**Kick-off: methane-watching satellite, 16U**

A company that sells methane-leak data to oil, gas and landfill operators wants its own fleet of twelve small satellites with solar panels. We build four a year for three years. They operate the fleet; we deliver each satellite ready for the dispenser.

**What it must see, from 500 km**
- Methane: 1,630 to 1,665 nm, resolved to 0.5 nm, over a strip at least 9 km wide, with a ground spot of 25 m or finer.
- A visible picture of the same ground, at least 14 km wide, 15 m a pixel or finer.
- Both stay in focus at any even temperature from 0 to 40 °C.
- It turns 30° from straight down within a minute.

**Power and radio**
- At least 60 W in full sun; 28.8 V supply; 32 W while imaging; four hours of that without sun.
- Commands in S-band, images in X-band at 100 Mbit/s or more.

**Launch**
- CubeSat Design Specification, 16U: rails 226.3 mm square over their faces, 454 mm long, 8.5 mm wide, edges R1.
- Nothing past the rail ends. The dispenser leaves 18 mm outside each rail plane.
- 25 kg at most. 20 g in any direction, no first mode under 100 Hz.
- Dead in the dispenser, by three independent switches.

**In orbit and on the ground**
- Vacuum. Whatever stands free of the body may be 60 K colder or hotter than it.
- Anything that works only once in orbit must be reset after a ground test without opening the body.

**Cost**
Aim for EUR 400,000 a satellite in material, bought units and labour, launch excluded.

**Who makes it**
We have a clean room, an electronics bench and a general machine shop; outside suppliers cover sheet metal, printing, casting, moulding, plating, circuit boards, composites, optics and space-rated units.

---

**Sixty watts from a small box**

A gallium arsenide cell of 40 x 80 mm gives 2.4 V and 0.5 A, so 1.2 W. The top face holds 20, which is 24 W. One opening wing with 20 more brings 48 W, still short. Two wings make 60 cells and 72 W, so there are two, hinged on the long upper edges. The bottom and sides carry another 56 cells for odd attitudes. A wing folded twice would add a hinge line that the 60 W, by rating, does not call for.

Each wing is 191 x 419 mm: a circuit board that joins the cells, bonded to a blank of the same 1.6 mm glass laminate, so even heating does not bow it. Carbon sandwich would be lighter, but the price aim decides for board laminate.

**Folding the telescopes into 454 mm**

A 25 m spot through a 0.02 mm slit needs at least 0.02 x 500 km / 25 m = 400 mm of focal length. A lens telescope that long leaves 54 mm for everything else. Two mirrors fold the path: 542 mm of focal length with 109 mm between the mirrors. The camera has its own pair, of 479 mm.

Behind the optical bench there are 111 mm up to the payload plate. A straight spectrometer would need 76 + 88 mm of arms and 31.5 mm of detector and shim. A transmission grating at 45° turns the light by 90°, and the housing is then only 106 mm deep. The slit gives 0.02/50 x cos 45° / 860 lines a millimetre = 0.33 nm.

**Focus that ignores temperature**

Low-expansion glass mirrors in an aluminium barrel are the obvious choice. Over 20 K the barrel changes the mirror gap by 109 x 23e-6 x 20 = 0.05 mm. The secondary mirror magnifies 3.5 times, so the focus moves about 13 times as far, 0.65 mm. At f/5.4 that is a blur of 0.12 mm, six slit widths. Mirrors, hubs, barrels and bench are therefore all 6061 and grow alike. Diamond-turned aluminium mirrors also suit the price aim.

The bench stands on three titanium blades, stiff in their planes and soft across them, so it can grow differently from the payload plate. Lapped shims set each focus.

**Rails, and a bay that slides out**

Four separate rails would leave their alignment to many joints. Instead each side is one frame of 7075, milled from plate with both its rails and hard anodised for sliding. The two frames are the same piece turned round. Six ribs and the 14 mm payload plate join them with screws and dowels. For 10 kg of payload at 20 g along the body, four 4 mm dowels see 1,960 N / (4 x 12.6 mm²) = 39 MPa. Upward or downward, with the payload's weight at most 150 mm ahead of the plate, the moment adds 1,960 x 150 / (2 x 90) = 1,630 N a dowel: about 135 MPa in all, if screws and friction take none.

Radios, boards, battery, wheels and star trackers stand on the rear plate and slide in as one bay. That plate is a tray 8 mm deep, which keeps its antennas, connector and switch bodies short of the rail ends; the switch's plunger is pressed in by the dispenser.

On the face of the 4 mm front plate the X-band antenna would stand 8 mm past the rail ends, the sun sensor 5.5 mm and the highest screw heads 0.4 mm. So the antenna stands on a second plate, 5 mm behind the first, and looks out through a window. Between the large barrel and the side frame there are 86 mm for its 80 mm body; its lugs measure 94 mm across, and a notch in the frame takes the outermost. The sun sensor is screwed on from behind and ends flush with the front plate, whose own screws sit 1 mm deep.

**Wings that open once**

A motor would work for one second of its life, so springs open the wings. Each wing has two hinges with two torsion springs apiece: four times 21.5 N mm stowed and 13 N mm open, so 86 down to 52 N mm. Friction is estimated at 8 N mm. At 90° the leaf lands on its base, and a tapered plunger pin in each hinge locks it.

Each leaf floats 0.25 mm either way. Across 306 mm of hinge spacing and 60 K, the laminate moves 306 x 16e-6 x 60 = 0.29 mm, within the 0.5 mm that two hinges give.

The S-band flap uses the same hinge, with 43 to 26 N mm. The beacon rod has one small spring, 6.4 to 1.6 N mm.

**Holding them through launch**

Five bought pin pullers would weigh on the price and sit inside the body. Polyethylene line, melted by a hot coil, fits under the wing. Two ties hold each wing. Each tie crosses two 12 ohm coils of 5²/12 = 2.1 W, and either one frees it.

The wing lands on two corner posts, 3 mm taller than the others, and its ties bow it down onto anchors. The bowed wing is the spring that keeps the ties tight, with an estimated 155 and 85 N. A wing of about 0.57 kg at 20 g pulls outward with 112 N, less than half of their sum; whether it stays seated at both anchors is to be tested. All of this is reached from outside, so a tie is renewed with the body closed.

**Turning the body**

Open, the satellite has about 25/12 x (0.226² + 0.454²) + 0.08 = 0.62 kg m² about its worst axis. A 30° turn at 7 mN m takes 2 x √(0.524 x 0.62 / 0.007) = 14 s and peaks at 48 mN m s. A 56 mm stainless flywheel stores 60 mN m s at 6,000 rpm. Its frameless motor is rated for 12 mN m.

Three bought wheels would be the easy way; the price aim decides for our own, each with one bought motor and two 624 bearings. At launch the 0.19 kg rotor pulls with 37 N against a 20 N preload washer, so a lapped ring stops it after 0.04 mm. Magnetic torquers unload the wheels.

**Dead in the dispenser**

Three transistors in series stand between every source and every load beyond the battery board, each worked by its own switch: two in the lower front rail ends, one on the rear plate. With the rail switch alone on the battery board's own supply, one stuck switch would leave that board live. So this supply passes three small transistors of its own, worked by the same three switches; behind them the ground connector feeds it through a diode, so that the pack can be charged with the switches pressed in. Sixteen 18650 cells, eight in series by two, give 28.8 V and 172.8 Wh.

**Made four at a time**

No mould or die pays at this number. Frames, thick plates and brackets are milled, with corner radii that ordinary cutters reach. Barrels, hubs and lens cells are turned, the seats of each lens cell in one chucking. Front plate, antenna plate, covers and strips are laser-cut flat; the seats of the front plate's screws are then milled. Solar panels and boards come from a board shop. Radios, trackers, torquers, patch antennas, detectors, mirrors and lenses are bought.

**Leads, assembly and repair**

Fluoropolymer leads follow frame and plates and pass the payload plate through notches or at its corners. Wing leads cross close to the hinge axis, with their slack inside the body.

The payload is built on its plate and stood between the side frames with the ribs. The bay slides in from behind and the front closes. Covers, panels, fittings, hinges and wings follow. Mirror hubs and spectrometer are screwed from behind the bench, so a hub comes off with its mirror on, and the spectrometer without disturbing the mirrors.

**Check against the brief**

- Rails: 226.3 mm square, 8.5 mm faces and R1 met; 454 mm long met by the upper two only. The lower faces are 443 mm long, with 8 mm round plunger heads for the rest: they must run through, or the buyer must agree the heads with the dispenser's maker.
- Nothing past the rail ends: met with the plungers pressed in. At the front the sun sensor ends 1.5 mm short of them, the X-band antenna 1 mm and the highest screw heads 0.6 mm.
- 18 mm at the sides: met; stowed wing corners stand about 14.6 mm out by estimate.
- 25 kg: to be tested; about 21.8 kg by estimate, without harness and blankets.
- 60 W: not shown; 72 W by cell rating leaves 12 W for hot cells, charger losses and ageing, which have to be worked out.
- 28.8 V: met. 32 W while imaging: detectors 9, module 6, transceivers 10, trackers 2 and computer 0.7 make 27.7 W; wheels, torquers and converter losses are still to be added. X-band's 14 W would break the limit, so sending must wait. Four hours: met at 32 W with a new pack, 172.8/32 = 5.4 h; all heaters at full power, 19 W more, would leave 3.4 h, a miss: they must average under 172.8/4 - 32 = 11 W, or the pack must grow.
- Methane: the slit covers 11 x 500/542 = 10.1 km, but 9 km need 9 x 542/500 x 60/50 = 11.7 mm of sensor, a width that the detector's specification must yet state. The slit's width covers 18.5 m, to which the motion during an exposure must be added; the spot along the slit depends on detector and lens blur and is to be tested. The slit alone gives 0.33 nm; with lens blur, to be tested. Light from 1,625 to 1,670 nm spreads over 3.3 mm of sensor, so the band is covered.
- Picture: met by geometry; 16.3 km at 12.5 m a pixel.
- Focus from 0 to 40 °C: met by design for the telescopes, which are of one alloy; to be tested for the spectrometer's lenses.
- 30° in a minute: 14 s by torque; settling is to be tested.
- Radio: the X-band transmitter is rated 150 Mbit/s, but 100 to the ground needs a link budget first; its antenna's gain within the front plate's window is to be tested; S-band is fitted, its link to be tested.
- 20 g and 100 Hz: to be tested; the stowed wing is estimated at 137 Hz, the payload on its blades not yet.
- Three switches: met; each alone cuts every rail, drive and heater, and the battery board's own supply. 60 K: met for the play in the wing hinges; the cells' bonds are to be tested. Vacuum: open until the wheel bearings' lubricant is specified and the plastics' outgassing checked. Reset from outside: met.
- Cost: not costed; quotes and hours must be summed before release. Laminate wings, aluminium mirrors, melted ties and our own wheels serve it.

Weak spots that stay open: the wings open undamped, and the blow on leaves and latches must be calculated. The wings' springs cannot lift them on the ground, so tests need the weight supported. A tie loses 55 N for each millimetre it gives, so its creep until launch must be known. The camera's baffle hides 27 mm of its 42 mm aperture, and the picture's edge gets about three quarters of the middle's light. The spectrometer's baffle tube trims some light at the slit's ends. Both imagers need a signal sum for the edges of their view.

design.py (build123d, millimetres) builds the pieces and their assembly, and ends with product, the parts list, where each made piece names the folder of its shop programs. Part 1 of 4:

FILE: design.py
"""16U methane-monitoring CubeSat: frame, solar panels, two wings, antenna flap, avionics bay and two imagers."""

import math

from build123d import *


# ---------------------------------------------------------------- threads
PITCH = {2: 0.4, 2.5: 0.45, 3: 0.5, 4: 0.7, 5: 0.8}
CLEAR = {2: 2.4, 2.5: 2.9, 3: 3.4, 4: 4.5, 5: 5.5}
CAP_HEAD = {2: 3.8, 2.5: 4.5, 3: 5.5, 4: 7, 5: 8.5}
BUTTON_HEAD = {2.5: (4.7, 1.4), 3: (5.7, 1.65)}
COUNTERBORE = {3: 6, 4: 8, 5: 10}
SINK = 2.24  # ISO 10642 head, in thread diameters
TIGHT, SLIP = 0.015, 0.02  # a dowel's first hole is so much smaller, its second so much larger


def square(xs, ys):
    return [(x, y) for x in xs for y in ys]


def both(*values):
    return [s * v for v in values for s in (-1, 1)]


def pinwheel(x, y):
    return [(x, y), (-y, x), (-x, -y), (y, -x)]


def ring(radius, count, start=0):
    turns = [math.radians(start + k * 360 / count) for k in range(count)]
    return [(radius * math.cos(a), radius * math.sin(a)) for a in turns]


def about(centre, points):
    return [(centre[0] + x, centre[1] + y) for x, y in points]


# ---------------------------------------------------------------- frame
# The body's middle is the origin: x across the wings, -y out of the apertures, z out of the top panel.
HALF = 226.3 / 2  # 16U dispenser rails, CubeSat Design Specification
RAIL_END = 454 / 2
RAIL, RAIL_EDGE = 8.5, 1  # contact face and edge radius of the same standard
END = 221.5  # where the end plates seat
BEAM_DEEP, BEAM_HIGH = 17, 22
POST_DEEP, END_POST, MID_POST, WEB = 12, 12, 16, 5
STATION, MID_RIB = 98, 108  # payload plate and middle ribs
WEB_STRIP, WEB_RIM, POCKET_R, WINDOW_R = 12, 11, 6, 8
RIB_THICK, RIB_HIGH, RIB_FOOT = 12, 14, 12
RIB_HALF = HALF - BEAM_DEEP
END_RIB = END - RIB_THICK / 2
RIB_SCREW, RIB_DOWEL, RIB_SCREW_SUNK = 95, 102, 7  # heights above the middle
END_SCREW, END_SCREW_ALONG = 106, both(17, 87.5)
END_SCREWS = square(both(END_SCREW), END_SCREW_ALONG) + square(END_SCREW_ALONG, both(END_SCREW))
EDGE_SCREW = 101
EDGE_SCREW_ALONG = both(28, 110, 147, 192, END_RIB)
HANDLING_HOLES = [-165 + 75 * k for k in range(5)]  # in the upper rails, plugged for flight
RAIL_MIDDLE = HALF - RAIL / 2
SWITCH_POCKET, SWITCH_POCKET_AT = (6, 10, 15.5), 203  # room for a rail switch's lead
FRONT_T, COVER_T = 4, 1
FRONT_SUNK = 1  # seats of the front plate's screws, whose heads stay short of the rail ends
REAR_FLANGE, REAR_SUNK, REAR_FLOOR = 3, 8, 5  # a tray, so that all on it stays short of the rail ends
REAR_T = REAR_SUNK + REAR_FLOOR
REAR_BOSS, REAR_RECESS = (100.5, 90.5, 81.5, 98.5), (97, 82, 78, 95)  # crosses: the corners of the wide arm and of the tall one
PLATE_HALF, PLATE_NOTCH = HALF - 0.5, 11
EARTH_SCREWS, EARTH_WASHER = square([-60, -20], [-70]), (2.7, 5, 0.5)  # bonding points for work on the ground
LEAD_HOLE = 6
BUSH_BORE, BUSH_FLANGE, BUSH_LONG = 4, (7.5, 1), 4  # lines a lead's hole

# ---------------------------------------------------------------- solar panels
CELL = (40, 80, 0.4)
CELL_CROP = 13
CELL_COLUMNS, CELL_ROWS, ROW_PITCH = sorted(both(28.5, 69.5)), 5, 82
PANEL_T, PANEL_HALF = 2, 104.5
PANEL_FRONT, PANEL_REAR = 212, 222
TOP_CELLS_AT, TOP_FRONT_PAIR_SHIFT = -5, 4
TOP_NOTCHES, TOP_NOTCH_DEEP = [(-170, -120), (130, 180)], 7
VENT_D = 2  # small holes in the bare strips of top panel and wings
TOP_VENTS = square([0], [y + s for y in (36, -128) for s in both(4.5)] + [-205])
TOP_LEAD = (0, 160)
BOTTOM_LEAD, BOTTOM_NOTCH = (0, -125), (5, -142)
SIDE_HALF, SIDE_CELLS_AT = 219, 4
SIDE_NOTCHES, SIDE_NOTCH_DEEP = [(-78, -33), (37, 77)], 8
SIDE_LEAD = (0, 10)
SIDE_SCREWS = [(98, -90), (98, -33), (98, 62), (-98, -38), (-98, 38), (0, -214)]
SIDE_POSTS, CORNER_POSTS = [(-98, -114), (-98, 114), (0, -148), (98, 33)], square([-98], both(192))
POSTS = SIDE_POSTS + CORNER_POSTS
POST_HIGH, CORNER_HIGH, POST_AF, POST_STUD, POST_THREAD = 5, 8, 5.5, 6, 3.5
FLAP_NOTCH = (-88, -4, 127)  # in the right side panel: its two sides and its floor
WING_SWITCH, WING_SWITCH_POCKET, WING_SWITCH_SUNK = (0, 80), (12, 12, 4), 2.5  # so that the stowed wing meets only its plunger

# ---------------------------------------------------------------- hinges, wings and flap
HINGE_HIGH, HINGE_ALONG, HINGE_AXIS = 97.5, 153, 3.6
HINGE_LONG, HINGE_WIDE, HINGE_PLATE, HINGE_WINDOW = 80, 14, 1.8, 8.6
OUTER_LUG, CENTRE_LUG = (22, 34, 11.3), (-3, 3, 6.8)  # from, to, height
LUG_WIDE = 6.4
HINGE_SCREWS = square([-4.5, 0.5], both(37))
PIN_D, PIN_LONG, PIN_FROM, PIN_PLAY = 3, 30, 0.5, 0.05
FINGER, KNUCKLE_R, CAM_R, CAM_BELOW = 6.7, 3, 7, 1.5
FINGER_GAP = 0.25  # each leaf floats, so that a wing 70 K colder than the body does not bind
FINGER_OUT = OUTER_LUG[0] - FINGER_GAP
FINGER_IN = FINGER_OUT - FINGER
LEAF_T, LEAF_ROOT, LEAF_TIP, LEAF_SCREW = 3.4, 5.5, 15.5, 12
LEAF_SCREW_ALONG = [-18.5, 0, 18.5]
LATCH_AT, LATCH_HOLE, LATCH_TAPER = (1, 4.7), 2.4, 5  # from the hinge's axis; the tapered pin drops into a hole that is 0.35 out of line, and locks itself
LATCH_D, LATCH_LONG, LATCH_NOSE, LATCH_STROKE, LATCH_KNOB = 4, 12, 2, 2, (6, 3, 5)  # index plunger M4; diameter and lengths of collar and knob
LATCH_IN = LATCH_STROKE - FINGER_GAP
HINGE_COIL = (0.6, 2.2, 0.65, (6.5, 8.5))  # wire, radius, pitch and legs
COIL_TURNS, COIL_AT, COIL_ROOM, SPRING_PRELOAD = 16.25, 9, 12, 135  # 13 N mm open; 21.5 N mm and 1130 MPa stowed
COIL_OUT = HINGE_COIL[1] + HINGE_COIL[0] / 2
OPENING = 90
STOWED = OPENING - math.degrees(math.atan2(CORNER_HIGH - POST_HIGH, HINGE_HIGH - CORNER_POSTS[0][0] - POST_AF / 2))  # a wing lands on its corner posts
WING_T = 1.6  # of panel and backing alike
WING_MIDDLE, WING_ROOT, WING_TIP = 222, 125, 316
WING_SHORT, WING_LONG, WING_CELLS_AT = 206.5, 212.5, 7
WING_LEAD_ALONG = 85
WING_ARM = WING_MIDDLE - HALF - HINGE_AXIS
WING_SCREW_ACROSS = WING_ARM - LEAF_SCREW
WING_SCREWS = square([WING_SCREW_ACROSS], [h + y for h in both(HINGE_ALONG) for y in LEAF_SCREW_ALONG])
WING_VENTS = square([0], (171, 83, 47, -108)) + square(both(35, 57, 78), [3 - WING_SHORT])
WING_LEAD, WING_NOTCH = (82, WING_LEAD_ALONG), (21, 12)  # socket on the wing's back
LEAD_SOCKET, LEAD_DIODE = 1.4, -3.5  # a panel's socket and blocking diode lie to either side of its lead's place
TIES = square([-3.25], (141, -75))  # on the side frame, where the bare strips of side panel and stowed wing overlap
WING_TIES = about((WING_ARM - HINGE_HIGH, 0), TIES)
FLAP_HINGE = (-45, 218.7)
FLAP_SUNK, FLAP_RECESS = 2, (82, 95)  # flap and hinge lie so much deeper, clear of the stowed right wing
FLAP_T, FLAP_WIDE, FLAP_ROOT, FLAP_TIP, FLAP_TIE = 1.6, 70, 8.5, 88, 83
PATCH, PATCH_T, PATCH_AT, PATCH_FEED = 60, 2.5, 48, 34
FLAP_RELEASE = (FLAP_HINGE[0], FLAP_HINGE[1] - FLAP_TIE)
FLAP_LEAD = (FLAP_HINGE[0], 200)
BOARD_T = 1.6

# ---------------------------------------------------------------- hold-downs
# A tie has a spliced eye at each end. From one bollard it runs over a burn wire, under a bar, through the nut's eye, and likewise on to the other bollard; either wire melts it.
# It is laid from outside with the wing open. The wing is shut onto its corner posts, and each screw draws its nut until the wing has bowed down onto the anchor and the tie pulls with 200 N.
# The bowed wing is the ties' spring: it pulls at them with 155 and 85 N, loses 55 N for each millimetre that they give, and presses on all five posts under it. Its first mode is at 137 Hz.
WING_BOW = 2.2  # the anchors lie so far under the plane of hinges and low posts
RELEASE_BOARD, RELEASE_ASIDE = (15, 42), 3.25
RELEASE_POCKET, RELEASE_SUNK, RELEASE_BOSS = (16, 43, 2.2), 7, (21, 46, 4)
RELEASE_SOCKET, RELEASE_SOCKET_HOLE = (6.75, 12, 90), 8.6
TIE_D, TIE_LOW = 0.8, 1.8  # braided polyethylene line of the creep-free grade, stretched at 400 N before use: bears 800 N, melts at 145 C; its height under the bars
# A burn wire lies across the tie and lifts it, so that the tie presses on the coil with 0.4 of its pull. It gives 2.1 W, stands 450 K above its board, and is fired for 10 s.
BURN_FORMER, BURN_BORE, BURN_COIL, BURN_HIGH, BURN_OHMS, BURN_WIRES = (1.4, 6.4), 0.9, (1.8, 3), 1.8, 12, square([0], both(9.75))
BURN_FOOT, BURN_FEET = (1, 2, 2.8), square(both(2.7), [0])
BOLLARD, BOLLARDS = (2.7, 4, 3, 6, 0.6), square([0], both(17))  # bore, diameter, height, and the flange's diameter and thickness
ANCHOR, ANCHOR_SLOT, ANCHOR_FLOOR = (8.5, 13), 5, 1.2
ANCHOR_FOOT, ANCHOR_SCREWS = (10.5, 2), square([7.5], both(3.5))
BAR_D, BAR_LONG, BAR_AT = 2, 8, 4.1
BAR_BEND = (BAR_D + TIE_D) / 2
WING_ANCHOR_HIGH, FLAP_ANCHOR_HIGH = (RELEASE_SUNK - BOARD_T + HINGE_AXIS + z for z in (LEAF_T - WING_BOW, -FLAP_T - FLAP_SUNK))  # the tie draws wing or flap onto it
TIE_NUT, TIE_NUT_THREAD, TIE_NUT_EYE, TIE_EYE = (4.5, 9), 5.9, 7.1, 1.6  # standing on the anchor's floor, the nut meets its screw while the wing is still unbowed
TIE_WASHER, TIE_WAY, TIE_SPARE = (2.7, 5, 0.5), 6.6, 0.8  # the nut rises into a hole in the backing and stays short of the panel, so that the screw pulls on the tie alone
FLAP_EYES = square(both(BAR_AT - BAR_BEND), [FLAP_TIE])  # the light flap needs no nut: the tie's ends are knotted over it

# ---------------------------------------------------------------- fittings on the outside
SWIR, SWIR_OPENING = (-42, 39.5), 107
VNIR, VNIR_OPENING = (55.5, -46), 70
X_ANTENNA, X_ANTENNA_SIDE, X_ANTENNA_FOOT, X_ANTENNA_HIGH = (60, 35.5), 80, 2, 9.5
X_ANTENNA_HOLES, X_ANTENNA_LUG, X_ANTENNA_SEAT = pinwheel(34, 23.5), (43, 20), 6.5
X_ANTENNA_DEEP, X_ANTENNA_FIXINGS = 5, square(both(35), both(46))  # it stands on a plate so far behind the front plate, short of the rail ends
X_ANTENNA_PLATE = [(-39.5, -50), (-30, -50), (-30, -40), (30, -40), (30, -50), (39.5, -50)]  # half of that plate's outline, clear of the camera's barrel
SUN = (50, 14, 7)
SUN_EAR, SUN_HOLES = 3, square(both(21), [0])
SUN_WINDOW = (15, 35)  # in the front plate, whose sensor is screwed on from behind
TOP_SUN, FRONT_SUN = (58.5, END_RIB), (-89, -65)
TOP_SUN_LEAD = (TOP_SUN[0], 203.5)
REAR_SUN = (2, 50)
ROD_D, ROD_LEAN, ROD_TIP, ROD_IN = 2.5, 30, 35, 4.5
ROD_MOUNT, ROD_MOUNT_AT, ROD_MOUNT_HOLES = (54, 20, 2), (0, -4), square(both(22.5), [0])
# The rod folds forward over the panel's bare strip. Its tie runs from a peg over a burn wire, under a bridge that takes its pull, over the rod, and likewise on to the other peg
ROD_OPENING = 90 + ROD_LEAN
ROD_AXIS, ROD_PIN, ROD_CHEEK = (-1.5, 4), (2, 14), 2.5
ROD_COIL, ROD_TURNS, ROD_PRELOAD = (0.4, 1.8, 0.45, (5, 7)), 9.5 - ROD_OPENING / 360, 40  # 1.6 N mm open; 6.4 N mm and 1110 MPa stowed
HUB_WIDE, HUB_LONG, HUB_BACK, HUB_BAR, HUB_KNUCKLE = 4, 8, 3.2, (2.5, 4.9), 1.8  # the bar begins so far from the axis, and is so long
HUB_FRONT = ROD_COIL[1] + ROD_COIL[0] / 2
ROD_FORK = (-HUB_WIDE / 2 - 0.1, HUB_WIDE / 2 + HUB_BAR[1] + 0.1)
ROD_TIE, ROD_BURN, ROD_PEGS, ROD_PEG = -10, 7.8, 13.5, (2.5, 5)
ROD_NOTCH, ROD_BRIDGE, ROD_TUNNEL = (4.8, 7.75), (3, 6.8, 3.6), (2.6, 1.4)  # a notch for the rod and one for each burn wire, and the two bridges between them
ROD_SLOT = (22, 7, 1.5)  # in panel and cover, for the sockets under its board
BEACON_SOCKETS = {"burn": (-6, ROD_TIE, 0), "feed": (1, ROD_TIE, 270)}
BEACON_FEED, FEED_ASIDE = (-5.6, 3), -1.1  # a flexible wire from this pad to the hub's knuckle
FEED_WINDOWS = [((-6.1, 3), (11.8, 3.4)), ((-0.7, 0.2), (2.8, 5.6))]  # in the mount, for that wire and the matching parts
EARTH_SPACER = (2.7, 5, 2.5)  # through the top panel: joins the board's ground plane to the cover, which is bare there
PLUNGER_HEAD, PLUNGER_D = (8, RAIL_END - END), 3  # the heads are the ends of the lower rails
SHORT_STROKE, SHORT_THREAD, LONG_STROKE, LONG_THREAD = 9, 14, 16, 18
PUSHER_STROKE = 4
REAR_PATCH, REAR_PATCH_SIDE, REAR_PATCH_HOLES = (60, -47), 68, square(both(30), both(30))
GNSS, GNSS_D, GNSS_HOLES = (-24, -32), 42, square([0], both(17))
UMBILICAL, UMBILICAL_BODY, UMBILICAL_CUT = (14, -3), (13.97, 6.86), (14.4, 7.3)  # Micro-D 15, MIL-DTL-83513
UMBILICAL_FLANGE, UMBILICAL_HOLES = (23.5, 7.8, 2.4), square(both(9.08), [0])
JACKPOST, JACK_AF, JACK_HIGH, JACK_STUD, JACK_NUT = (2.18, 0.454), 3.18, 4.7, 10, 1.6  # 2-56 UNC, same standard
PULL_SWITCH, REAR_SWITCH = (14, -18), (0, -16)
COAX_SOCKET, STRIP_SOCKET = (3.6, 3), (3.4, 2, 2.5)  # MMCX and four-way nano strip, whose plugs pass the bushes

# ---------------------------------------------------------------- avionics bay
STACK = (-49, 42.5)
PC104 = (90.17, 95.89)  # PC/104 board and its holes
PC104_HOLES = [(-40, -42.87), (40, -42.87), (-36.2, 42.87), (37.47, 42.87)]
X_RADIO_HIGH, S_RADIO_HIGH, STACK_GAP, STACK_ROD, STACK_ROD_IN = 22, 14, 10, 95, 4.5
RADIO_SOCKETS, RADIO_SOCKETS_AT = (-14, 12, 26), 7  # Micro-D and two SMA; their distance from the lid
STACK_LEVELS = [X_RADIO_HIGH + 2 * S_RADIO_HIGH + STACK_GAP + k * (STACK_GAP + BOARD_T) for k in range(3)]
BATTERY, BATTERY_SIDE, BATTERY_HIGH, BATTERY_RELIEF = (50, 48.5), 84, 67, 2.5
BATTERY_HOLES, PILLAR_D = square(both(38.5), both(38.5)), 6.6
CELL_D, CELL_LONG, CELL_BORE, CELL_PITCH = 18.4, 65, 18.75, 19.4  # 18650
BATTERY_CELLS = square(*[[(k - 1.5) * CELL_PITCH for k in range(4)]] * 2)
STRIP_T, STRIP_WIDE, INSULATOR_T, BATTERY_GAP = 0.3, 9, 1, 6
BATTERY_TAPS = square(both(CELL_PITCH), [-2 * CELL_PITCH + 3])
CUBE, CUBE_SIDE, CUBE_WALL, CUBE_WINDOW = (62, -59), 62, 8, 24
WHEEL_HOLES, WHEEL_COVER_HOLES = pinwheel(27, -19.5), pinwheel(25.5, 25.5)
CUBE_HOLES = pinwheel(27, 9)
WHEEL_HIGH, WHEEL_FLOOR, WHEEL_ROOM, WHEEL_COVER_T, WHEEL_CORNER = 26, 3, 58, 4, 4
WHEEL_LEAD = (9.3, 0)
BEARING, BEARING_RING, JOURNAL = (4, 13, 5), 6.9, 4.004  # 624 on a k5 journal
BEARING_LEVELS, BEARING_BOSS = (1.2, 23.5), (18, 2)
PRELOAD_ROOM, WASHER_HIGH, ROTOR_LIFT = 2.2, 0.8, 0.04  # the thrust ring is lapped until the rotor can lift so far and no further
MOTOR_OD, MOTOR_GAP_D, MOTOR_GAP, MOTOR_BORE, MOTOR_STACK, MOTOR_AT = 25, 15, 0.4, 8, 4, 10
MOTOR_WINDING, MOTOR_SLOTS, MOTOR_POLES, MOTOR_BOSS = 2.5, 12, 14, (30, 15)
FLYWHEEL_BORE, FLYWHEEL_TIGHT = 6, 0.02
# Turned outlines are (radius, height) points, round the section.
SHAFT = [(0, 1.4), (1.7, 1.4), (JOURNAL / 2, 1.7), (JOURNAL / 2, 6.2), (2.85, 6.2), (2.85, 7), (3.685, 7), (3.985, 7.3), (3.985, 15), (5, 15), (5, 17.5),
         ((FLYWHEEL_BORE + FLYWHEEL_TIGHT) / 2, 17.5), ((FLYWHEEL_BORE + FLYWHEEL_TIGHT) / 2, 22.7), (2.85, 23.2), (2.85, 23.5),
         (JOURNAL / 2, 23.5), (JOURNAL / 2, 28), (1.7, 28.3), (0, 28.3)]
THRUST_RING = [(2.5, 0.3), (5.5, 0.3), (5.5, 0), (6.45, 0), (6.45, PRELOAD_ROOM - WASHER_HIGH), (4.6, PRELOAD_ROOM - WASHER_HIGH), (4.6, PRELOAD_ROOM - ROTOR_LIFT), (2.5, PRELOAD_ROOM - ROTOR_LIFT)]
FLYWHEEL = [(FLYWHEEL_BORE / 2, 17.5), (21, 17.5), (21, 5), (21.5, 4.5), (27.5, 4.5), (28, 5), (28, 20.5), (27.5, 21), (6, 21), (6, 22.7), (FLYWHEEL_BORE / 2, 22.7)]
TRACKER_WALL, TRACKER_WALL_T, TRACKER_WALL_SCREWS = -50, 8, (-20, -88)
TRACKER_WALL_OUTLINE = [(-95, 0), (-10, 0), (-10, 96), (-60, 96), (-95, 30)]
TRACKER_BODY, TRACKER_HOLES, TRACKER_BAFFLE = (40, 38), square(both(15), both(14)), (26, 38, 42)
DOWN_TRACKER, AFT_TRACKER = (-34, 70, 110), (-42, 68, 165)  # height, distance from the rear plate, turn from the forward axis
DOWN_WINDOW, DOWN_WINDOW_D = (-26, -173), 54  # centred on the baffle's cone
AFT_WINDOW, AFT_WINDOW_D = (-74, -61), 46
TORQUER_LONG, TORQUER_D, TORQUER_EAR, TORQUER_HOLES = 88, 12, 4, square(both(40), [0])
X_TORQUER, Z_TORQUER, Y_TORQUER = (48, -11), (12, -62), (0, -163)

# ---------------------------------------------------------------- payload
PLATE_T, PLATE_TAB, PLATE_NARROW = 14, 85, RIB_HALF - 0.65
PLATE_SCREWS, PLATE_DOWELS = both(20, 78), both(45)
CABLE_NOTCHES, CABLE_NOTCH = both(55), (56, 20)
BENCH_AT, BENCH_T, PILOT_HIGH, BENCH_CORNER = -20, 30, 2, 24
BENCH_GRIP, BENCH_POCKET = 11, 12  # metal under the sunk screw heads, depth of the pockets
BENCH_X, BENCH_Z = (-100, 94), (-90, 98)
FEET = [(-86, 39.5, 90), (45, 84, 0), (35, -82, 0)]  # x, z and turn of three blades, stiff in their planes and soft across them
FOOT_LONG, FOOT_WIDE, FOOT_T = STATION - PLATE_T / 2 - BENCH_AT, 68, 10
FOOT_BAR, FOOT_WAIST, FOOT_CROWN, FOOT_SPAN, FOOT_CORNER = 14, 5, 10, 44, 3.2  # end bars; half width where the braces cross; half height there; the windows' width
FOOT_SCREWS, FOOT_THREAD, FOOT_DOWEL = square(both(28), [0]), 10, (4, 12)
BARREL_LONG, FLANGE_T, SEAT = 171, 5, 143
SWIR_BORE, SWIR_OD, SWIR_HOLES = 104, 114, ring(60.5, 4, 45)
VNIR_BORE, VNIR_OD, VNIR_HOLES = 66, 76, ring(41.5, 4, 45)
FLANGE_RIM, PILOT_PLAY = 7, 0.05
WINDOW_D, WINDOW_SEAT, WINDOW_T, HOOD_DEEP = 54, 48, 6, 16


def barrel(bore, od, inside):
    flange = od / 2 + FLANGE_RIM
    return [(bore / 2 + 0.5, 0), (flange, 0), (flange, FLANGE_T), (od / 2, FLANGE_T), (od / 2, BARREL_LONG - 0.5), (od / 2 - 0.5, BARREL_LONG), *inside, (bore / 2, 0.5)]


SWIR_BARREL = barrel(SWIR_BORE, SWIR_OD, [(SWIR_OPENING / 2, BARREL_LONG), (SWIR_OPENING / 2, SEAT), (SWIR_BORE / 2, SEAT)])
VNIR_BARREL = barrel(VNIR_BORE, VNIR_OD, [(VNIR_OPENING / 2, BARREL_LONG), (VNIR_OPENING / 2, BARREL_LONG - HOOD_DEEP), (WINDOW_D / 2 + 0.05, BARREL_LONG - HOOD_DEEP),
                                          (WINDOW_D / 2 + 0.05, SEAT), (WINDOW_SEAT / 2, SEAT), (WINDOW_SEAT / 2, SEAT - 5), (VNIR_BORE / 2, SEAT - 5)])
RETAINER = [(21, 0), (WINDOW_D / 2 - 0.3, 0), (WINDOW_D / 2, 0.3), (WINDOW_D / 2, 7.5), (WINDOW_D / 2 - 0.5, 8), (24.5, 8), (24.5, 4), (21, 4)]
SWIR_PORT, VNIR_PORT = 24, 20  # light holes in the bench, which also centre the hubs
# Each hub's tube and the cup round its secondary mirror together hide the ground from the whole slit (11 long) or the sensor's four strips (15.6 x 4), which lie the same way.
SWIR_HUB = [(11, -3), (SWIR_PORT / 2 - 0.32, -3), (SWIR_PORT / 2 - 0.02, -2.7), (SWIR_PORT / 2 - 0.02, 0), (22, 0), (22, 5), (13, 5), (13, 24), (12, 27), (12, 70), (11, 70)]
VNIR_HUB = [(8.5, -3), (VNIR_PORT / 2 - 0.32, -3), (VNIR_PORT / 2 - 0.02, -2.7), (VNIR_PORT / 2 - 0.02, 0), (18.5, 0), (18.5, 5), (10, 5), (10, 18), (9.5, 20), (9.5, 71), (8.5, 71)]
HUB_FLANGE_T, SWIR_HUB_HOLES, VNIR_HUB_HOLES = 5, ring(17.5, 3, 90), ring(14.5, 3, 90)
HUB_SCREW_SUNK = 20.5  # from the bench's back, so that a hub comes off with its mirror on
# Mirrors, hubs, barrels and bench are all of one alloy, so that the telescopes grow alike and keep their focus at any even temperature.
SWIR_PRIMARY, VNIR_PRIMARY = (100, 26.2, 15, 311), (52, 20.2, 10, 388)  # diameter, hole, thickness on the axis, radius of the face
SWIR_SECONDARY, VNIR_SECONDARY = (33, 0, 6, -130), (22, 0, 3, -242)  # f 542 and 479: from 500 km the slit sees 10 km, and the camera 16.25 km at 12.5 m a pixel
SPIDER_T, SPIDER_RING, SPIDER_HUB, VANE, VANE_PAD, VANES = 10, 2.5, 38, 2, (9, 6), (60, 180, 300)
SECONDARY_HOLES, HOLDER_T, HOLDER_PILOT = ring(12, 3, 0), 5.35, 12
SHIM_T = 0.5  # each shim is lapped until the image is sharp: 0.01 at a secondary mirror moves the focus by 0.14 (SWIR) or 0.07 (VNIR)
HOLDER = [(3, 0), (SWIR_SECONDARY[0] / 2 + 0.02, 0), (SWIR_SECONDARY[0] / 2 + 0.02, -2), (19, -2), (19, -15), (20, -15), (20, HOLDER_T - 0.5), (19.5, HOLDER_T),
          (HOLDER_PILOT / 2 - 0.02, HOLDER_T), (HOLDER_PILOT / 2 - 0.02, HOLDER_T + 3.7), (HOLDER_PILOT / 2 - 0.32, HOLDER_T + 4), (3, HOLDER_T + 4)]
# The cup's stem passes the window's core with play. A screw seats a washer on its end, which squeezes a silicone ring by a fifth: that draws the cup onto the glass with 30 N, hot or cold.
CUP_FLOOR, CUP_LONG, WINDOW_CORE, CUP_PLAY, CUP_THREAD = 1.5, 40, 6, 0.06, 5.9
CUP_BORE, CUP_OD = 25, 27
CUP_RING, CUP_WASHER = (6, 8, 1), (2.7, 8, 0.8)
CUP_STEM, CUP_STEM_R = WINDOW_T + 0.8 * CUP_RING[2], (WINDOW_CORE - CUP_PLAY) / 2
CUP = [(0, -CUP_STEM), (CUP_STEM_R - 0.3, -CUP_STEM), (CUP_STEM_R, 0.3 - CUP_STEM), (CUP_STEM_R, 0), (CUP_OD / 2, 0), (CUP_OD / 2, CUP_LONG), (CUP_BORE / 2, CUP_LONG), (CUP_BORE / 2, CUP_FLOOR + 1.5),
       (VNIR_SECONDARY[0] / 2 + 0.02, CUP_FLOOR + 1.5), (VNIR_SECONDARY[0] / 2 + 0.02, CUP_FLOOR), (0, CUP_FLOOR)]
HEATER_AT, HEATER_LONG, HEATER_T = 20, 50, 0.3
ARM, ARM_BELOW, ARM_ABOVE, GRATING_AT, CAMERA_ARM = 60, 32, 28, 76, 88
CHAMBER, CHAMBER_FLOOR, LID_T = 44, 22, 4
HOUSING_EAR, HOUSING_EAR_T = 43, 8  # above and below the slit, screwed to the bench from behind
HOUSING_HOLES, HOUSING_DOWELS, LID_HOLES = square(both(16), both(37)), square(both(26), [0]), square(both(26), both(26))
LENS_BORE, LENS_FLANGE, LENS_BOND = 30, (42, 3), 0.2  # each lens is centred on its seat and potted in so much silicone, which takes up the cell's growth
LENS_SUNK = (0.6, 4.1)  # behind the slit's port and behind the camera's
# Two flat-field triplets of N-SF6, f 50 and f 60: together they blur by 0.017 at most along the spectrum, over the whole slit and band.
# Each lens: diameter, thickness, radius toward the grating and of the back (hollow above 0), diameter of a hollow, and the back's vertex in its cell.
COLLIMATOR = {"Slit lens": (18, 7, -14.7, 24.3, 15, 6.5), "Collimator meniscus": (20, 2.5, 14.2, -33.5, 14, 22), "Collimator": (22, 4.5, -23.5, 74, 18, 49.5)}
CAMERA = {"Rear camera lens": (21, 6, -40, -33.5, 0, 25), "Middle camera lens": (23, 6, 35, 14.2, 14, 40.5), "Camera lens": (25, 7, -19.9, 120, 18, 53.5)}
LENSES = COLLIMATOR | CAMERA


def rise(r, radius):
    """How far a sphere stands above its vertex, r from the axis."""
    return radius - math.copysign(math.sqrt(radius * radius - r * r), radius)


def lens_cell(lenses, clear, long):
    """The lenses go in from the grating's end, the smallest first. A hollow back lies on its flat rim, a domed one on the edge of its seat."""
    inside, r = [(clear / 2, 0)], LENS_BORE / 2 - 0.025
    for d, _, _, back, hollow, vertex in lenses.values():
        seat = round(vertex - rise(hollow / 2 if back > 0 else inside[-1][0], back), 2)
        inside += [(inside[-1][0], seat), (d / 2 + LENS_BOND, seat)]
    flange = LENS_FLANGE[0] / 2 - 0.1
    return [inside[0], (flange, 0), (flange, LENS_FLANGE[1]), (r, LENS_FLANGE[1]), (r, long - 0.5), (r - 0.5, long), (inside[-1][0], long), *inside[:0:-1]]


COLLIMATOR_CELL, CAMERA_CELL = lens_cell(COLLIMATOR, 16, 52), lens_cell(CAMERA, 19, 57)
# Slit 0.02, f 50 and 860 lines/mm at 45 degrees resolve 0.33 nm; f 60 spreads 1625 to 1670 nm over 3.3 of the sensor.
SLIT, SLIT_T = (0.02, 11), 0.5
SLIT_PIN, SLIT_PIN_AT = (2.5, 8), [(18, 0)]  # sets the slit square to the grating
GRATING, GRATING_T, GRATING_TURN, GRATING_BACK, GRATING_LEDGE = 25, 3, -45, 8, 4
GRATING_SCREWS = square(both(8), [GRATING_BACK / 2])
DETECTOR, DETECTOR_LONG, DETECTOR_NOSE, DETECTOR_HOLES = 42, 30, 3.5, square(both(17), both(17))
DETECTOR_SHIM = 1.5  # lapped likewise; the sensor lies 7.7 behind the flange
STRAP_T, STRAP_WIDE, STRAP_FOOT, STRAP_SCREW, STRAP_PAST = 1, 20, 17, 11, 8
STRAP_LONG = FOOT_LONG - GRATING_AT
STRAP_AT = (SWIR[0] + CAMERA_ARM + DETECTOR_SHIM + DETECTOR_LONG, SWIR[1])
CASE_AT, CASE, CASE_WALL, CASE_FLOOR, CASE_BOSS = (-48, -43), (88, 94, 26), 5, 5.8, 10
CASE_HOLES, PAYLOAD_BOARD, PAYLOAD_BOARD_HOLES = square(both(39), both(42)), (68, 72), square(both(28), both(28))

MODULE, MODULE_T, MODULE_LANDS, MODULE_PITCH = 45, 3, 43, 1  # solder-down module with castellated edges; lands a side
THERMAL_PAD = (36, 1.5)  # squeezed by a fifth

# ---------------------------------------------------------------- sockets on the boards: x, y, turn
BATTERY_SOCKETS = {
    **{name: (x, 37, 0) for name, x in zip(("left wing", "left", "top", "bottom", "right", "right wing"), range(-25, 26, 10))},
    **{name: (36.5, y, 90) for name, y in (("heater", 27.5), ("rail switch", 18.5), ("separation switch", 11), ("rear switch", 3.5), ("pull pin", -5.5), ("ground", -17))},
    "out": (-34, 12, 90), "cells": (0, -36, 0)}
# The leads that are fast to the frame go in sideways, through the window of the left side frame.
FRAME_LEADS = ["left tie 2", "left tie 1", "left switch", "right switch", "right tie 1", "right tie 2", "flap tie", "beacon tie"]
POWER_SOCKETS = {
    **{name: (x, 39, 0) for name, x in (("X-band", -24), ("S-band 1", -9.5), ("S-band 2", 5), ("attitude", 22))},
    **{name: (-41, -21 + 7.5 * k, 270) for k, name in enumerate(FRAME_LEADS)},
    "battery": (37, 2, 90), "payload": (-20, -41, 0), "computer": (14, -42, 0)}
ATTITUDE_SOCKETS = {
    **{f"sun {k + 1}": (x, 44, 180) for k, x in enumerate((5, -5, -15, -25))}, "supply": (21, 42.5, 180),
    **{name: (41, y, 90) for name, y in (("wheel 1", 28), ("wheel 2", 12), ("wheel 3", -4), ("torquer 1", -17), ("torquer 2", -25), ("torquer 3", -33))},
    "tracker 1": (-41, -18, 270), "tracker 2": (-41, -30, 270)}
COMPUTER_SOCKETS = {"hub": (-16, 44, 180), "ground": (41, -26, 90), "GNSS": (40, 14, 0)}
PAYLOAD_SOCKETS = {"feed": (-15, -30.5, 0), "images": (-0.5, -32, 0), "heater 1": (9.5, -32, 0), "heater 2": (19.5, -32, 0), "camera 1": (30, 14, 90), "camera 2": (30, -4, 90)}
CASE_WINDOWS = [((CASE[0] / 2, 5), (3 * CASE_WALL, 36)), ((0, -CASE[1] / 2), (52, 3 * CASE_WALL))]

# ---------------------------------------------------------------- faces of the body, z pointing outward
TOP = Location(Plane((0, 0, HALF), (1, 0, 0), (0, 0, 1)))
BOTTOM = Location(Plane((0, 0, -HALF), (1, 0, 0), (0, 0, -1)))
LEFT = Location(Plane((-HALF, 0, 0), (0, 0, 1), (-1, 0, 0)))
RIGHT = Rot(0, 0, 180) * LEFT
FLIP = Rot(180, 0, 0)
UP, DOWN = (Align.CENTER, Align.CENTER, Align.MIN), (Align.CENTER, Align.CENTER, Align.MAX)
LIFT = HALF + COVER_T + PANEL_T + SUN[2]  # the lower sun sensor touches the floor


def facing(y):
    """A cross plane at y that looks toward the apertures."""
    return Location(Plane((0, y, 0), (1, 0, 0), (0, -1, 0)))


def face(origin, x, z):
    return Location(Plane(origin, x, z))


def on(place, points, z=0, under=False):
    """Places at the points of a face, z above it; under: they look the other way."""
    return [place * Pos(x, y, z) * (FLIP if under else Pos()) for x, y in points]


def level(points, z=0, under=False):
    return on(Pos(), points, z, under)


def turned(points):
    return [(-y, x) for x, y in points]


def up(places, z):
    return [place * Pos(0, 0, z) for place in places]


def each(places, points, z=0, under=False):
    return [p for place in places for p in on(place, points, z, under)]


# ---------------------------------------------------------------- features
def bore(places, *steps):
    """Holes that go down from the places: a diameter and a depth for each step."""
    with Locations(*places):
        for d, deep in steps:
            Cylinder(d / 2, deep, align=DOWN, mode=Mode.SUBTRACT)


def tap(places, m, deep):
    bore(places, (m, deep), (m - PITCH[m], deep + 3 * PITCH[m]))


def ream(places, d, deep):
    bore(places, (d, deep), (round(d, 1) - 0.2, deep + 0.8))


def blind_hole(places, d, deep):
    bore(places, (d, deep))
    with Locations(*[place * Pos(0, 0, -deep) for place in places]):
        Cone(0, d / 2, 0.3 * d, align=DOWN, mode=Mode.SUBTRACT)


def dowel_hole(places, d, deep):
    blind_hole(places, d - TIGHT, deep)


def countersink(places, m, deep):
    bore(places, (CLEAR[m], deep))
    with Locations(*places):
        Cone(m / 2, SINK * m / 2, (SINK - 1) * m / 2, align=DOWN, mode=Mode.SUBTRACT)


def slab(wide, long, corner, z0, z1, at=((0, 0),), mode=Mode.ADD):
    with BuildSketch(Plane.XY.offset(z0), mode=Mode.PRIVATE) as outline:
        with Locations(*at):
            RectangleRounded(wide, long, corner) if corner else Rectangle(wide, long)
    extrude(outline.sketch, amount=z1 - z0, mode=mode)


def disc(d, z0, z1, at=((0, 0),), mode=Mode.ADD):
    with Locations(*level(at, z0)):
        Cylinder(d / 2, z1 - z0, align=UP, mode=mode)


def plate(outline, thick, corner, z0=0, mode=Mode.ADD):
    with BuildSketch(Plane.XY.offset(z0), mode=Mode.PRIVATE) as sketch:
        Polygon(*outline, align=None)
        fillet(sketch.vertices(), corner)
    extrude(sketch.sketch, amount=thick, dir=(0, 0, 1), mode=mode)


def cross(wide, low, narrow, high):
    half = [(narrow, -high), (narrow, -low), (wide, -low), (wide, low), (narrow, low), (narrow, high)]
    return half + [(-x, -y) for x, y in half]


def turn(outline):
    with BuildSketch(Plane.XZ, mode=Mode.PRIVATE) as section:
        Polygon(*outline, align=None)
    revolve(section.sketch, axis=Axis.Z)


# ---------------------------------------------------------------- frame pieces
RIB_ENDS = square(both(RIB_SCREW), both(MID_RIB, END_RIB))
FLAP_HINGE_SCREWS = about(FLAP_HINGE, turned(HINGE_SCREWS))
WING_HINGE_SCREWS = [p for y in both(HINGE_ALONG) for p in about((HINGE_HIGH, y), HINGE_SCREWS)]
RELEASE_SEATS = [Pos(*tie) for tie in TIES] + [Pos(*FLAP_RELEASE) * Rot(0, 0, 90)]
TIE_POCKETS, FLAP_POCKET = about((RELEASE_ASIDE, 0), TIES), about((0, RELEASE_ASIDE), [FLAP_RELEASE])
Y_TORQUER_SCREWS = about(Y_TORQUER, turned(TORQUER_HOLES))


def make_side_frame():
    """One side of the body with two rails: x is the body's height, z = 0 the rail plane."""
    inner = HALF - BEAM_HIGH
    bays = [(-END + END_POST, -STATION - MID_POST / 2), (-STATION + MID_POST / 2, STATION - MID_POST / 2), (STATION + MID_POST / 2, END - END_POST)]
    with BuildPart() as frame:
        slab(2 * HALF, 2 * END, 0, -BEAM_DEEP, 0)
        slab(RAIL, 2 * RAIL_END, 0, -RAIL, 0, [(RAIL_MIDDLE, 0)])
        fillet([e for e in frame.edges().filter_by(Axis.Z) if abs(e.center().X - HALF + RAIL) < 0.01 and abs(abs(e.center().Y) - END) < 0.01], 2.2)
        fillet([e for e in frame.edges().filter_by(Axis.Y).group_by(Axis.Z)[-1] if abs(e.center().X) > HALF - 0.01], RAIL_EDGE)
        slab(2 * inner, 2 * RAIL_END, 0, -BEAM_DEEP, -POST_DEEP, mode=Mode.SUBTRACT)
        for a, b in bays:
            across = [(2 * inner, 0)] if (a, b) == bays[0] else [(inner - WEB_STRIP, x) for x in both((inner + WEB_STRIP) / 2)]  # a spine carries the wing's ties
            for wide, x in across:
                slab(wide, b - a, POCKET_R, -POST_DEEP, -WEB, [(x, (a + b) / 2)], Mode.SUBTRACT)
        slab(RELEASE_BOSS[1], RELEASE_BOSS[0], RELEASE_BOSS[2], -POST_DEEP, -WEB, FLAP_POCKET)
        wide = inner - WEB_RIM - WEB_STRIP
        for a, b in (bays[0], (bays[1][0], 0), (0, bays[1][1]), bays[2]):
            sides = [1] if (a, b) == bays[2] else [-1, 1]  # the web stays whole behind the flap
            slab(wide, b - a - 2 * WEB_RIM, WINDOW_R, -WEB, 0, [(s * (WEB_STRIP + wide / 2), (a + b) / 2) for s in sides], Mode.SUBTRACT)
        slab(FLAP_RECESS[0], FLAP_RECESS[1] + 2 * WINDOW_R, WINDOW_R, -FLAP_SUNK, 0, [(FLAP_HINGE[0], END - FLAP_RECESS[1] / 2 + WINDOW_R)], Mode.SUBTRACT)
        slab(*RELEASE_POCKET, -RELEASE_SUNK, 0, TIE_POCKETS, Mode.SUBTRACT)
        slab(RELEASE_POCKET[1], RELEASE_POCKET[0], RELEASE_POCKET[2], -RELEASE_SUNK, 0, FLAP_POCKET, Mode.SUBTRACT)
        slab(*SWITCH_POCKET[:2], 2.5, -BEAM_DEEP, SWITCH_POCKET[2] - BEAM_DEEP, square([-RAIL_MIDDLE + 0.4], both(SWITCH_POCKET_AT)), Mode.SUBTRACT)
        slab(10, 8, 2, -POST_DEEP, -5.5, [(X_ANTENNA[1] + X_ANTENNA_LUG[1], END)], Mode.SUBTRACT)  # room for a lug of the X-band antenna
        # ribs and payload plate
        bore(level(RIB_ENDS), (COUNTERBORE[3], RIB_SCREW_SUNK), (CLEAR[3], BEAM_DEEP))
        ream(level(square(both(RIB_DOWEL), both(MID_RIB, END_RIB)), -BEAM_DEEP, True), 3 + SLIP, 5)
        bore(level(square(PLATE_SCREWS, both(STATION))), (COUNTERBORE[4], 4.5), (CLEAR[4], POST_DEEP))
        bore(level(square(PLATE_DOWELS, both(STATION))), (4 + SLIP, POST_DEEP))
        # what sits on the outside and on the web
        tap(level(WING_HINGE_SCREWS + SIDE_SCREWS) + level(FLAP_HINGE_SCREWS, -FLAP_SUNK), 2.5, 5.5)
        tap(level([p for p in POSTS if p[0]]), 3, 5.5)
        bore(level([p for p in POSTS if not p[0]] + Y_TORQUER_SCREWS), (3, POST_DEEP))
        bore(each(RELEASE_SEATS, ANCHOR_SCREWS + BOLLARDS), (2.5, POST_DEEP))
        bore(each(RELEASE_SEATS, [RELEASE_SOCKET[:2]]), (RELEASE_SOCKET_HOLE, POST_DEEP))
        slab(*WING_SWITCH_POCKET, -WING_SWITCH_SUNK, 0, [WING_SWITCH], Mode.SUBTRACT)
        bore(level([WING_SWITCH]), (5, POST_DEEP))
        bore(level([SIDE_LEAD]), (2 * LEAD_HOLE, POST_DEEP))
        bore(level([FLAP_LEAD, (HINGE_HIGH, WING_LEAD_ALONG)]), (LEAD_HOLE, BEAM_DEEP))
        # edges: covers, end plates, handling frame and rail switches
        for s in (-1, 1):
            tap([face((s * HALF, y, EDGE_SCREW - HALF), (0, 1, 0), (s, 0, 0)) for y in EDGE_SCREW_ALONG], 2.5, 6)
            tap([face((x, s * END, END_SCREW - HALF), (1, 0, 0), (0, s, 0)) for x in END_SCREW_ALONG], 3, 8)
            bore([face((-RAIL_MIDDLE, s * END, -RAIL / 2), (1, 0, 0), (0, s, 0))], (5, END - SWITCH_POCKET_AT - 2.5))
        tap([face((HALF, y, -RAIL / 2), (0, 1, 0), (1, 0, 0)) for y in HANDLING_HOLES], 3, 5)
    return frame.part


RIB_TOP_SCREWS = [0, *both(92.5)]


def make_rib():
    """A cross member between the side frames; z = 0 lies in the rail plane."""
    with BuildPart() as rib:
        slab(2 * RIB_HALF, RIB_THICK, 0, -BEAM_HIGH, 0)
        with BuildSketch(Plane.XZ):
            with Locations((0, -RIB_HIGH - BEAM_HIGH / 2)):
                RectangleRounded(2 * (RIB_HALF - RIB_FOOT), BEAM_HIGH, 4.5)
        extrude(amount=RIB_THICK, both=True, mode=Mode.SUBTRACT)
        bore([face((x, RIB_THICK / 2, END_SCREW - HALF), (1, 0, 0), (0, 1, 0)) for x in END_SCREW_ALONG], (3, RIB_THICK))
        tap(level(square(RIB_TOP_SCREWS, [0]) + ROD_MOUNT_HOLES + about((TOP_SUN[0], 0), SUN_HOLES)), 2.5, 6)
        for s in (-1, 1):
            tap([face((s * RIB_HALF, 0, RIB_SCREW - HALF), (0, 1, 0), (s, 0, 0))], 3, 7)
            dowel_hole([face((s * RIB_HALF, 0, RIB_DOWEL - HALF), (0, 1, 0), (s, 0, 0))], 3, 5.5)
    return rib.part


def end_plate(thick):
    notch = HALF - PLATE_NOTCH
    plate([p for corner in zip(pinwheel(PLATE_HALF, notch), pinwheel(notch, notch), pinwheel(notch, PLATE_HALF)) for p in corner], thick, 1.5)
    bore(level(END_SCREWS, thick), (CLEAR[3], thick))


def make_front_plate():
    with BuildPart() as front:
        end_plate(FRONT_T)
        slab(2 * FLAP_SUNK + 0.6, FLAP_RECESS[0], 1, 0, FRONT_T, [(HALF, FLAP_HINGE[0])], Mode.SUBTRACT)  # under the flap's hinge
        slab(X_ANTENNA_SIDE + 1, X_ANTENNA_SIDE + 1, 2, 0, FRONT_T, [X_ANTENNA], Mode.SUBTRACT)
        slab(9, 9, 2, 0, FRONT_T, about(X_ANTENNA, pinwheel(*X_ANTENNA_LUG)), Mode.SUBTRACT)
        slab(*SUN_WINDOW, 1.5, 0, FRONT_T, [FRONT_SUN], Mode.SUBTRACT)
        bore(level(END_SCREWS + EARTH_SCREWS, FRONT_T), (COUNTERBORE[3], FRONT_SUNK))
        for at, d in (([SWIR], SWIR_OPENING), ([VNIR], VNIR_OPENING), (about(X_ANTENNA, X_ANTENNA_FIXINGS), 3),
                      (about(FRONT_SUN, turned(SUN_HOLES)) + EARTH_SCREWS, 2.5)):
            bore(level(at, FRONT_T), (d, FRONT_T))
    return front.part


def make_antenna_plate():
    """Carries the X-band antenna behind the front plate's window."""
    with BuildPart() as deck:
        plate(X_ANTENNA_PLATE + [(-x, -y) for x, y in X_ANTENNA_PLATE], FRONT_T, 2.5)
        for at, d in (([(0, 0)], 8), (X_ANTENNA_HOLES, 3), (X_ANTENNA_FIXINGS, CLEAR[3])):
            bore(level(at, FRONT_T), (d, FRONT_T))
    return deck.part


TRACKER_WALL_HOLES = square([TRACKER_WALL], TRACKER_WALL_SCREWS)
*BAY_HOLES, CORNER_HOLE = about(CUBE, CUBE_HOLES) + sorted(about(BATTERY, BATTERY_HOLES))  # the last lies beside the recess


def make_rear_plate():
    """Carries the avionics bay on its upper face, and aerials, sensor, connector and switches in the recess beneath"""
    with BuildPart() as rear:
        end_plate(REAR_FLANGE)
        plate(cross(*REAR_BOSS), REAR_T, 3.5)
        plate(cross(*REAR_RECESS), REAR_SUNK, 6, mode=Mode.SUBTRACT)
        for at, d in (([AFT_WINDOW], AFT_WINDOW_D), ([REAR_PATCH, GNSS, REAR_SUN], LEAD_HOLE), ([PULL_SWITCH, REAR_SWITCH], 5),
                      (about(REAR_SUN, turned(SUN_HOLES)) + about(REAR_PATCH, REAR_PATCH_HOLES) + about(GNSS, GNSS_HOLES), 2.5), (about(UMBILICAL, UMBILICAL_HOLES), CLEAR[2])):
            bore(level(at, REAR_T), (d, REAR_T))
        tap(level(about(STACK, PC104_HOLES), REAR_T), 3, 6)
        slab(*UMBILICAL_CUT, 1.6, 0, REAR_T, [UMBILICAL], Mode.SUBTRACT)
        countersink(level(BAY_HOLES, REAR_SUNK, True) + level([CORNER_HOLE], 0, True), 3, REAR_T)
        countersink(level(TRACKER_WALL_HOLES, REAR_SUNK, True), 4, REAR_T)
    return rear.part


def edge_screws(along):
    return square(both(EDGE_SCREW), along)


TOP_COVER_SCREWS = edge_screws([-END_RIB]) + square(RIB_TOP_SCREWS, [-END_RIB]) + square([-EDGE_SCREW], both(147))
TOP_PANEL_SCREWS = [p for p in edge_screws(EDGE_SCREW_ALONG) if p not in TOP_COVER_SCREWS] + [(0, -MID_RIB)]
BOTTOM_COVER_SCREWS = edge_screws([END_RIB]) + square(RIB_TOP_SCREWS, [END_RIB]) + [(-EDGE_SCREW, -END_RIB), (0, -END_RIB)]
BOTTOM_PANEL_SCREWS = edge_screws([-110, -28, 28, 110, 192]) + [(EDGE_SCREW, -END_RIB), (0, MID_RIB)]
TOP_SUN_HOLES, BEACON_HOLES = about(TOP_SUN, SUN_HOLES), about((0, END_RIB), ROD_MOUNT_HOLES)
BOTTOM_SUN, BOTTOM_SUN_LEAD = (TOP_SUN[0], -TOP_SUN[1]), (TOP_SUN_LEAD[0], -TOP_SUN_LEAD[1])
ROD_LEAD = (0, END_RIB + ROD_TIE)


def make_top_cover():
    with BuildPart() as cover:
        slab(2 * PANEL_HALF, 2 * END, 1.5, 0, COVER_T)
        bore(level(TOP_COVER_SCREWS + TOP_PANEL_SCREWS + TOP_SUN_HOLES + BEACON_HOLES, COVER_T), (CLEAR[2.5], COVER_T))
        bore(level([TOP_LEAD], COVER_T), (2 * LEAD_HOLE, COVER_T))
        bore(level([TOP_SUN_LEAD], COVER_T), (LEAD_HOLE, COVER_T))
        slab(*ROD_SLOT, 0, COVER_T, [ROD_LEAD], Mode.SUBTRACT)
    return cover.part

def make_bottom_cover():
    with BuildPart() as cover:
        slab(2 * PANEL_HALF, 2 * END, 1.5, 0, COVER_T)
        bore(level(BOTTOM_COVER_SCREWS + BOTTOM_PANEL_SCREWS + about(BOTTOM_SUN, SUN_HOLES), COVER_T), (CLEAR[2.5], COVER_T))
        for at, d in ((BOTTOM_LEAD, 2 * LEAD_HOLE), (BOTTOM_SUN_LEAD, LEAD_HOLE), (DOWN_WINDOW, DOWN_WINDOW_D)):
            bore(level([at], COVER_T), (d, COVER_T))
    return cover.part


# ---------------------------------------------------------------- solar panels
def cell_field(middle, way, keep=lambda x, y: True):
    """x, y and turn of each cell, in the order of its string: the rows run to and fro, each toward its cropped side."""
    rows = [(middle + ROW_PITCH * (CELL_ROWS // 2 - k), way * (-1) ** k) for k in range(CELL_ROWS)]
    return [(x, y, 0 if w > 0 else 180) for y, w in rows for x in CELL_COLUMNS[::w] if keep(x, y)]


TOP_CELLS = [(x + TOP_FRONT_PAIR_SHIFT * (x < 0 and y < -2 * ROW_PITCH), y, a) for x, y, a in cell_field(TOP_CELLS_AT, 1)]
BOTTOM_CELLS = cell_field(-TOP_CELLS_AT, -1, lambda x, y: x > 0 or y > BOTTOM_NOTCH[1])
LEFT_CELLS = cell_field(SIDE_CELLS_AT, -1)
RIGHT_CELLS = cell_field(SIDE_CELLS_AT, -1, lambda x, y: x > 0 or y < FLAP_NOTCH[2])
WING_CELLS = cell_field(WING_CELLS_AT, -1)
CELL_PADS, CELL_PAD = square([17], both(35.5)), (3, 6)  # bare in the cropped corners: one for the back contact's tab, one for the front's


def make_solar_cell():
    w, h = CELL[0] / 2, CELL[1] / 2
    with BuildPart() as cell:
        with BuildSketch():
            Polygon((-w, -h), (w - CELL_CROP, -h), (w, CELL_CROP - h), (w, h - CELL_CROP), (w - CELL_CROP, h), (-w, h), align=None)
        extrude(amount=CELL[2])
    return cell.part


def make_top_panel():
    left = [p for a, b in TOP_NOTCHES[::-1] for p in ((-PANEL_HALF, b), (TOP_NOTCH_DEEP - PANEL_HALF, b), (TOP_NOTCH_DEEP - PANEL_HALF, a), (-PANEL_HALF, a))]
    with BuildPart() as panel:
        plate([(-PANEL_HALF, -PANEL_FRONT), (PANEL_HALF, -PANEL_FRONT), (PANEL_HALF, PANEL_REAR), (-PANEL_HALF, PANEL_REAR), *left], PANEL_T, 1)
        for at, d in ((TOP_PANEL_SCREWS + TOP_SUN_HOLES, CLEAR[2.5]), (BEACON_HOLES, EARTH_SPACER[1] + 0.4), ([TOP_SUN_LEAD], BUSH_BORE), (TOP_VENTS, VENT_D)):
            bore(level(at, PANEL_T), (d, PANEL_T))
        slab(*ROD_SLOT, 0, PANEL_T, [ROD_LEAD], Mode.SUBTRACT)
    return panel.part


def make_bottom_panel():
    x, y = BOTTOM_NOTCH
    with BuildPart() as panel:
        plate([(-PANEL_HALF, y), (x, y), (x, -PANEL_REAR), (PANEL_HALF, -PANEL_REAR), (PANEL_HALF, PANEL_FRONT), (-PANEL_HALF, PANEL_FRONT)], PANEL_T, 1)
        bore(level(BOTTOM_PANEL_SCREWS + about(BOTTOM_SUN, SUN_HOLES), PANEL_T), (CLEAR[2.5], PANEL_T))
        bore(level([BOTTOM_SUN_LEAD], PANEL_T), (BUSH_BORE, PANEL_T))
    return panel.part


def side_panel(notch=()):
    under_hinge, reach = HINGE_HIGH - HINGE_WIDE / 2 - 0.5, HINGE_LONG / 2 + 1
    end = [p for a, b in SIDE_NOTCHES for p in ((a, -SIDE_HALF), (a, SIDE_NOTCH_DEEP - SIDE_HALF), (b, SIDE_NOTCH_DEEP - SIDE_HALF), (b, -SIDE_HALF))]
    top = [p for y in both(HINGE_ALONG) for p in ((PANEL_HALF, y - reach), (under_hinge, y - reach), (under_hinge, y + reach), (PANEL_HALF, y + reach))]
    plate([(-PANEL_HALF, -SIDE_HALF), *end, (PANEL_HALF, -SIDE_HALF), *top, (PANEL_HALF, SIDE_HALF), *notch, (-PANEL_HALF, SIDE_HALF)], PANEL_T, 1)
    for at, d in ((SIDE_SCREWS, CLEAR[2.5]), (POSTS, CLEAR[3]), ([WING_SWITCH], PLUNGER_HEAD[0] + 1), ([(HINGE_HIGH, WING_LEAD_ALONG)], LEAD_HOLE)):
        bore(level(at, PANEL_T), (d, PANEL_T))
    slab(*RELEASE_POCKET, 0, PANEL_T, TIE_POCKETS, Mode.SUBTRACT)


def make_left_panel():
    with BuildPart() as panel:
        side_panel()
    return panel.part


def make_right_panel():
    low, high, y = FLAP_NOTCH
    with BuildPart() as panel:
        side_panel([(high, SIDE_HALF), (high, y), (low, y), (low, SIDE_HALF)])
    return panel.part


def wing_plate(tie_hole):
    slab(WING_TIP - WING_ROOT, WING_SHORT + WING_LONG, 1, 0, WING_T, [(WING_MIDDLE - (WING_TIP + WING_ROOT) / 2, (WING_LONG - WING_SHORT) / 2)])
    for at, d in ((WING_SCREWS, CLEAR[2.5]), (WING_TIES, tie_hole), (WING_VENTS, VENT_D)):
        bore(level(at, WING_T), (d, WING_T))


def make_wing_panel():
    with BuildPart() as panel:
        wing_plate(CLEAR[2.5])
    return panel.part


def make_wing_backing():
    with BuildPart() as backing:
        wing_plate(TIE_WAY)
        slab(2 * WING_NOTCH[0], WING_NOTCH[1], 2, 0, WING_T, [(WING_MIDDLE - WING_ROOT, WING_LEAD_ALONG)], Mode.SUBTRACT)  # way to the socket
    return backing.part


# ---------------------------------------------------------------- hinge
def along_hinge(y, z=0, x=0):
    """On a line parallel to the hinge, looking out of the nearer end."""
    return face((x, y, z), (1, 0, 0), (0, math.copysign(1, y), 0))
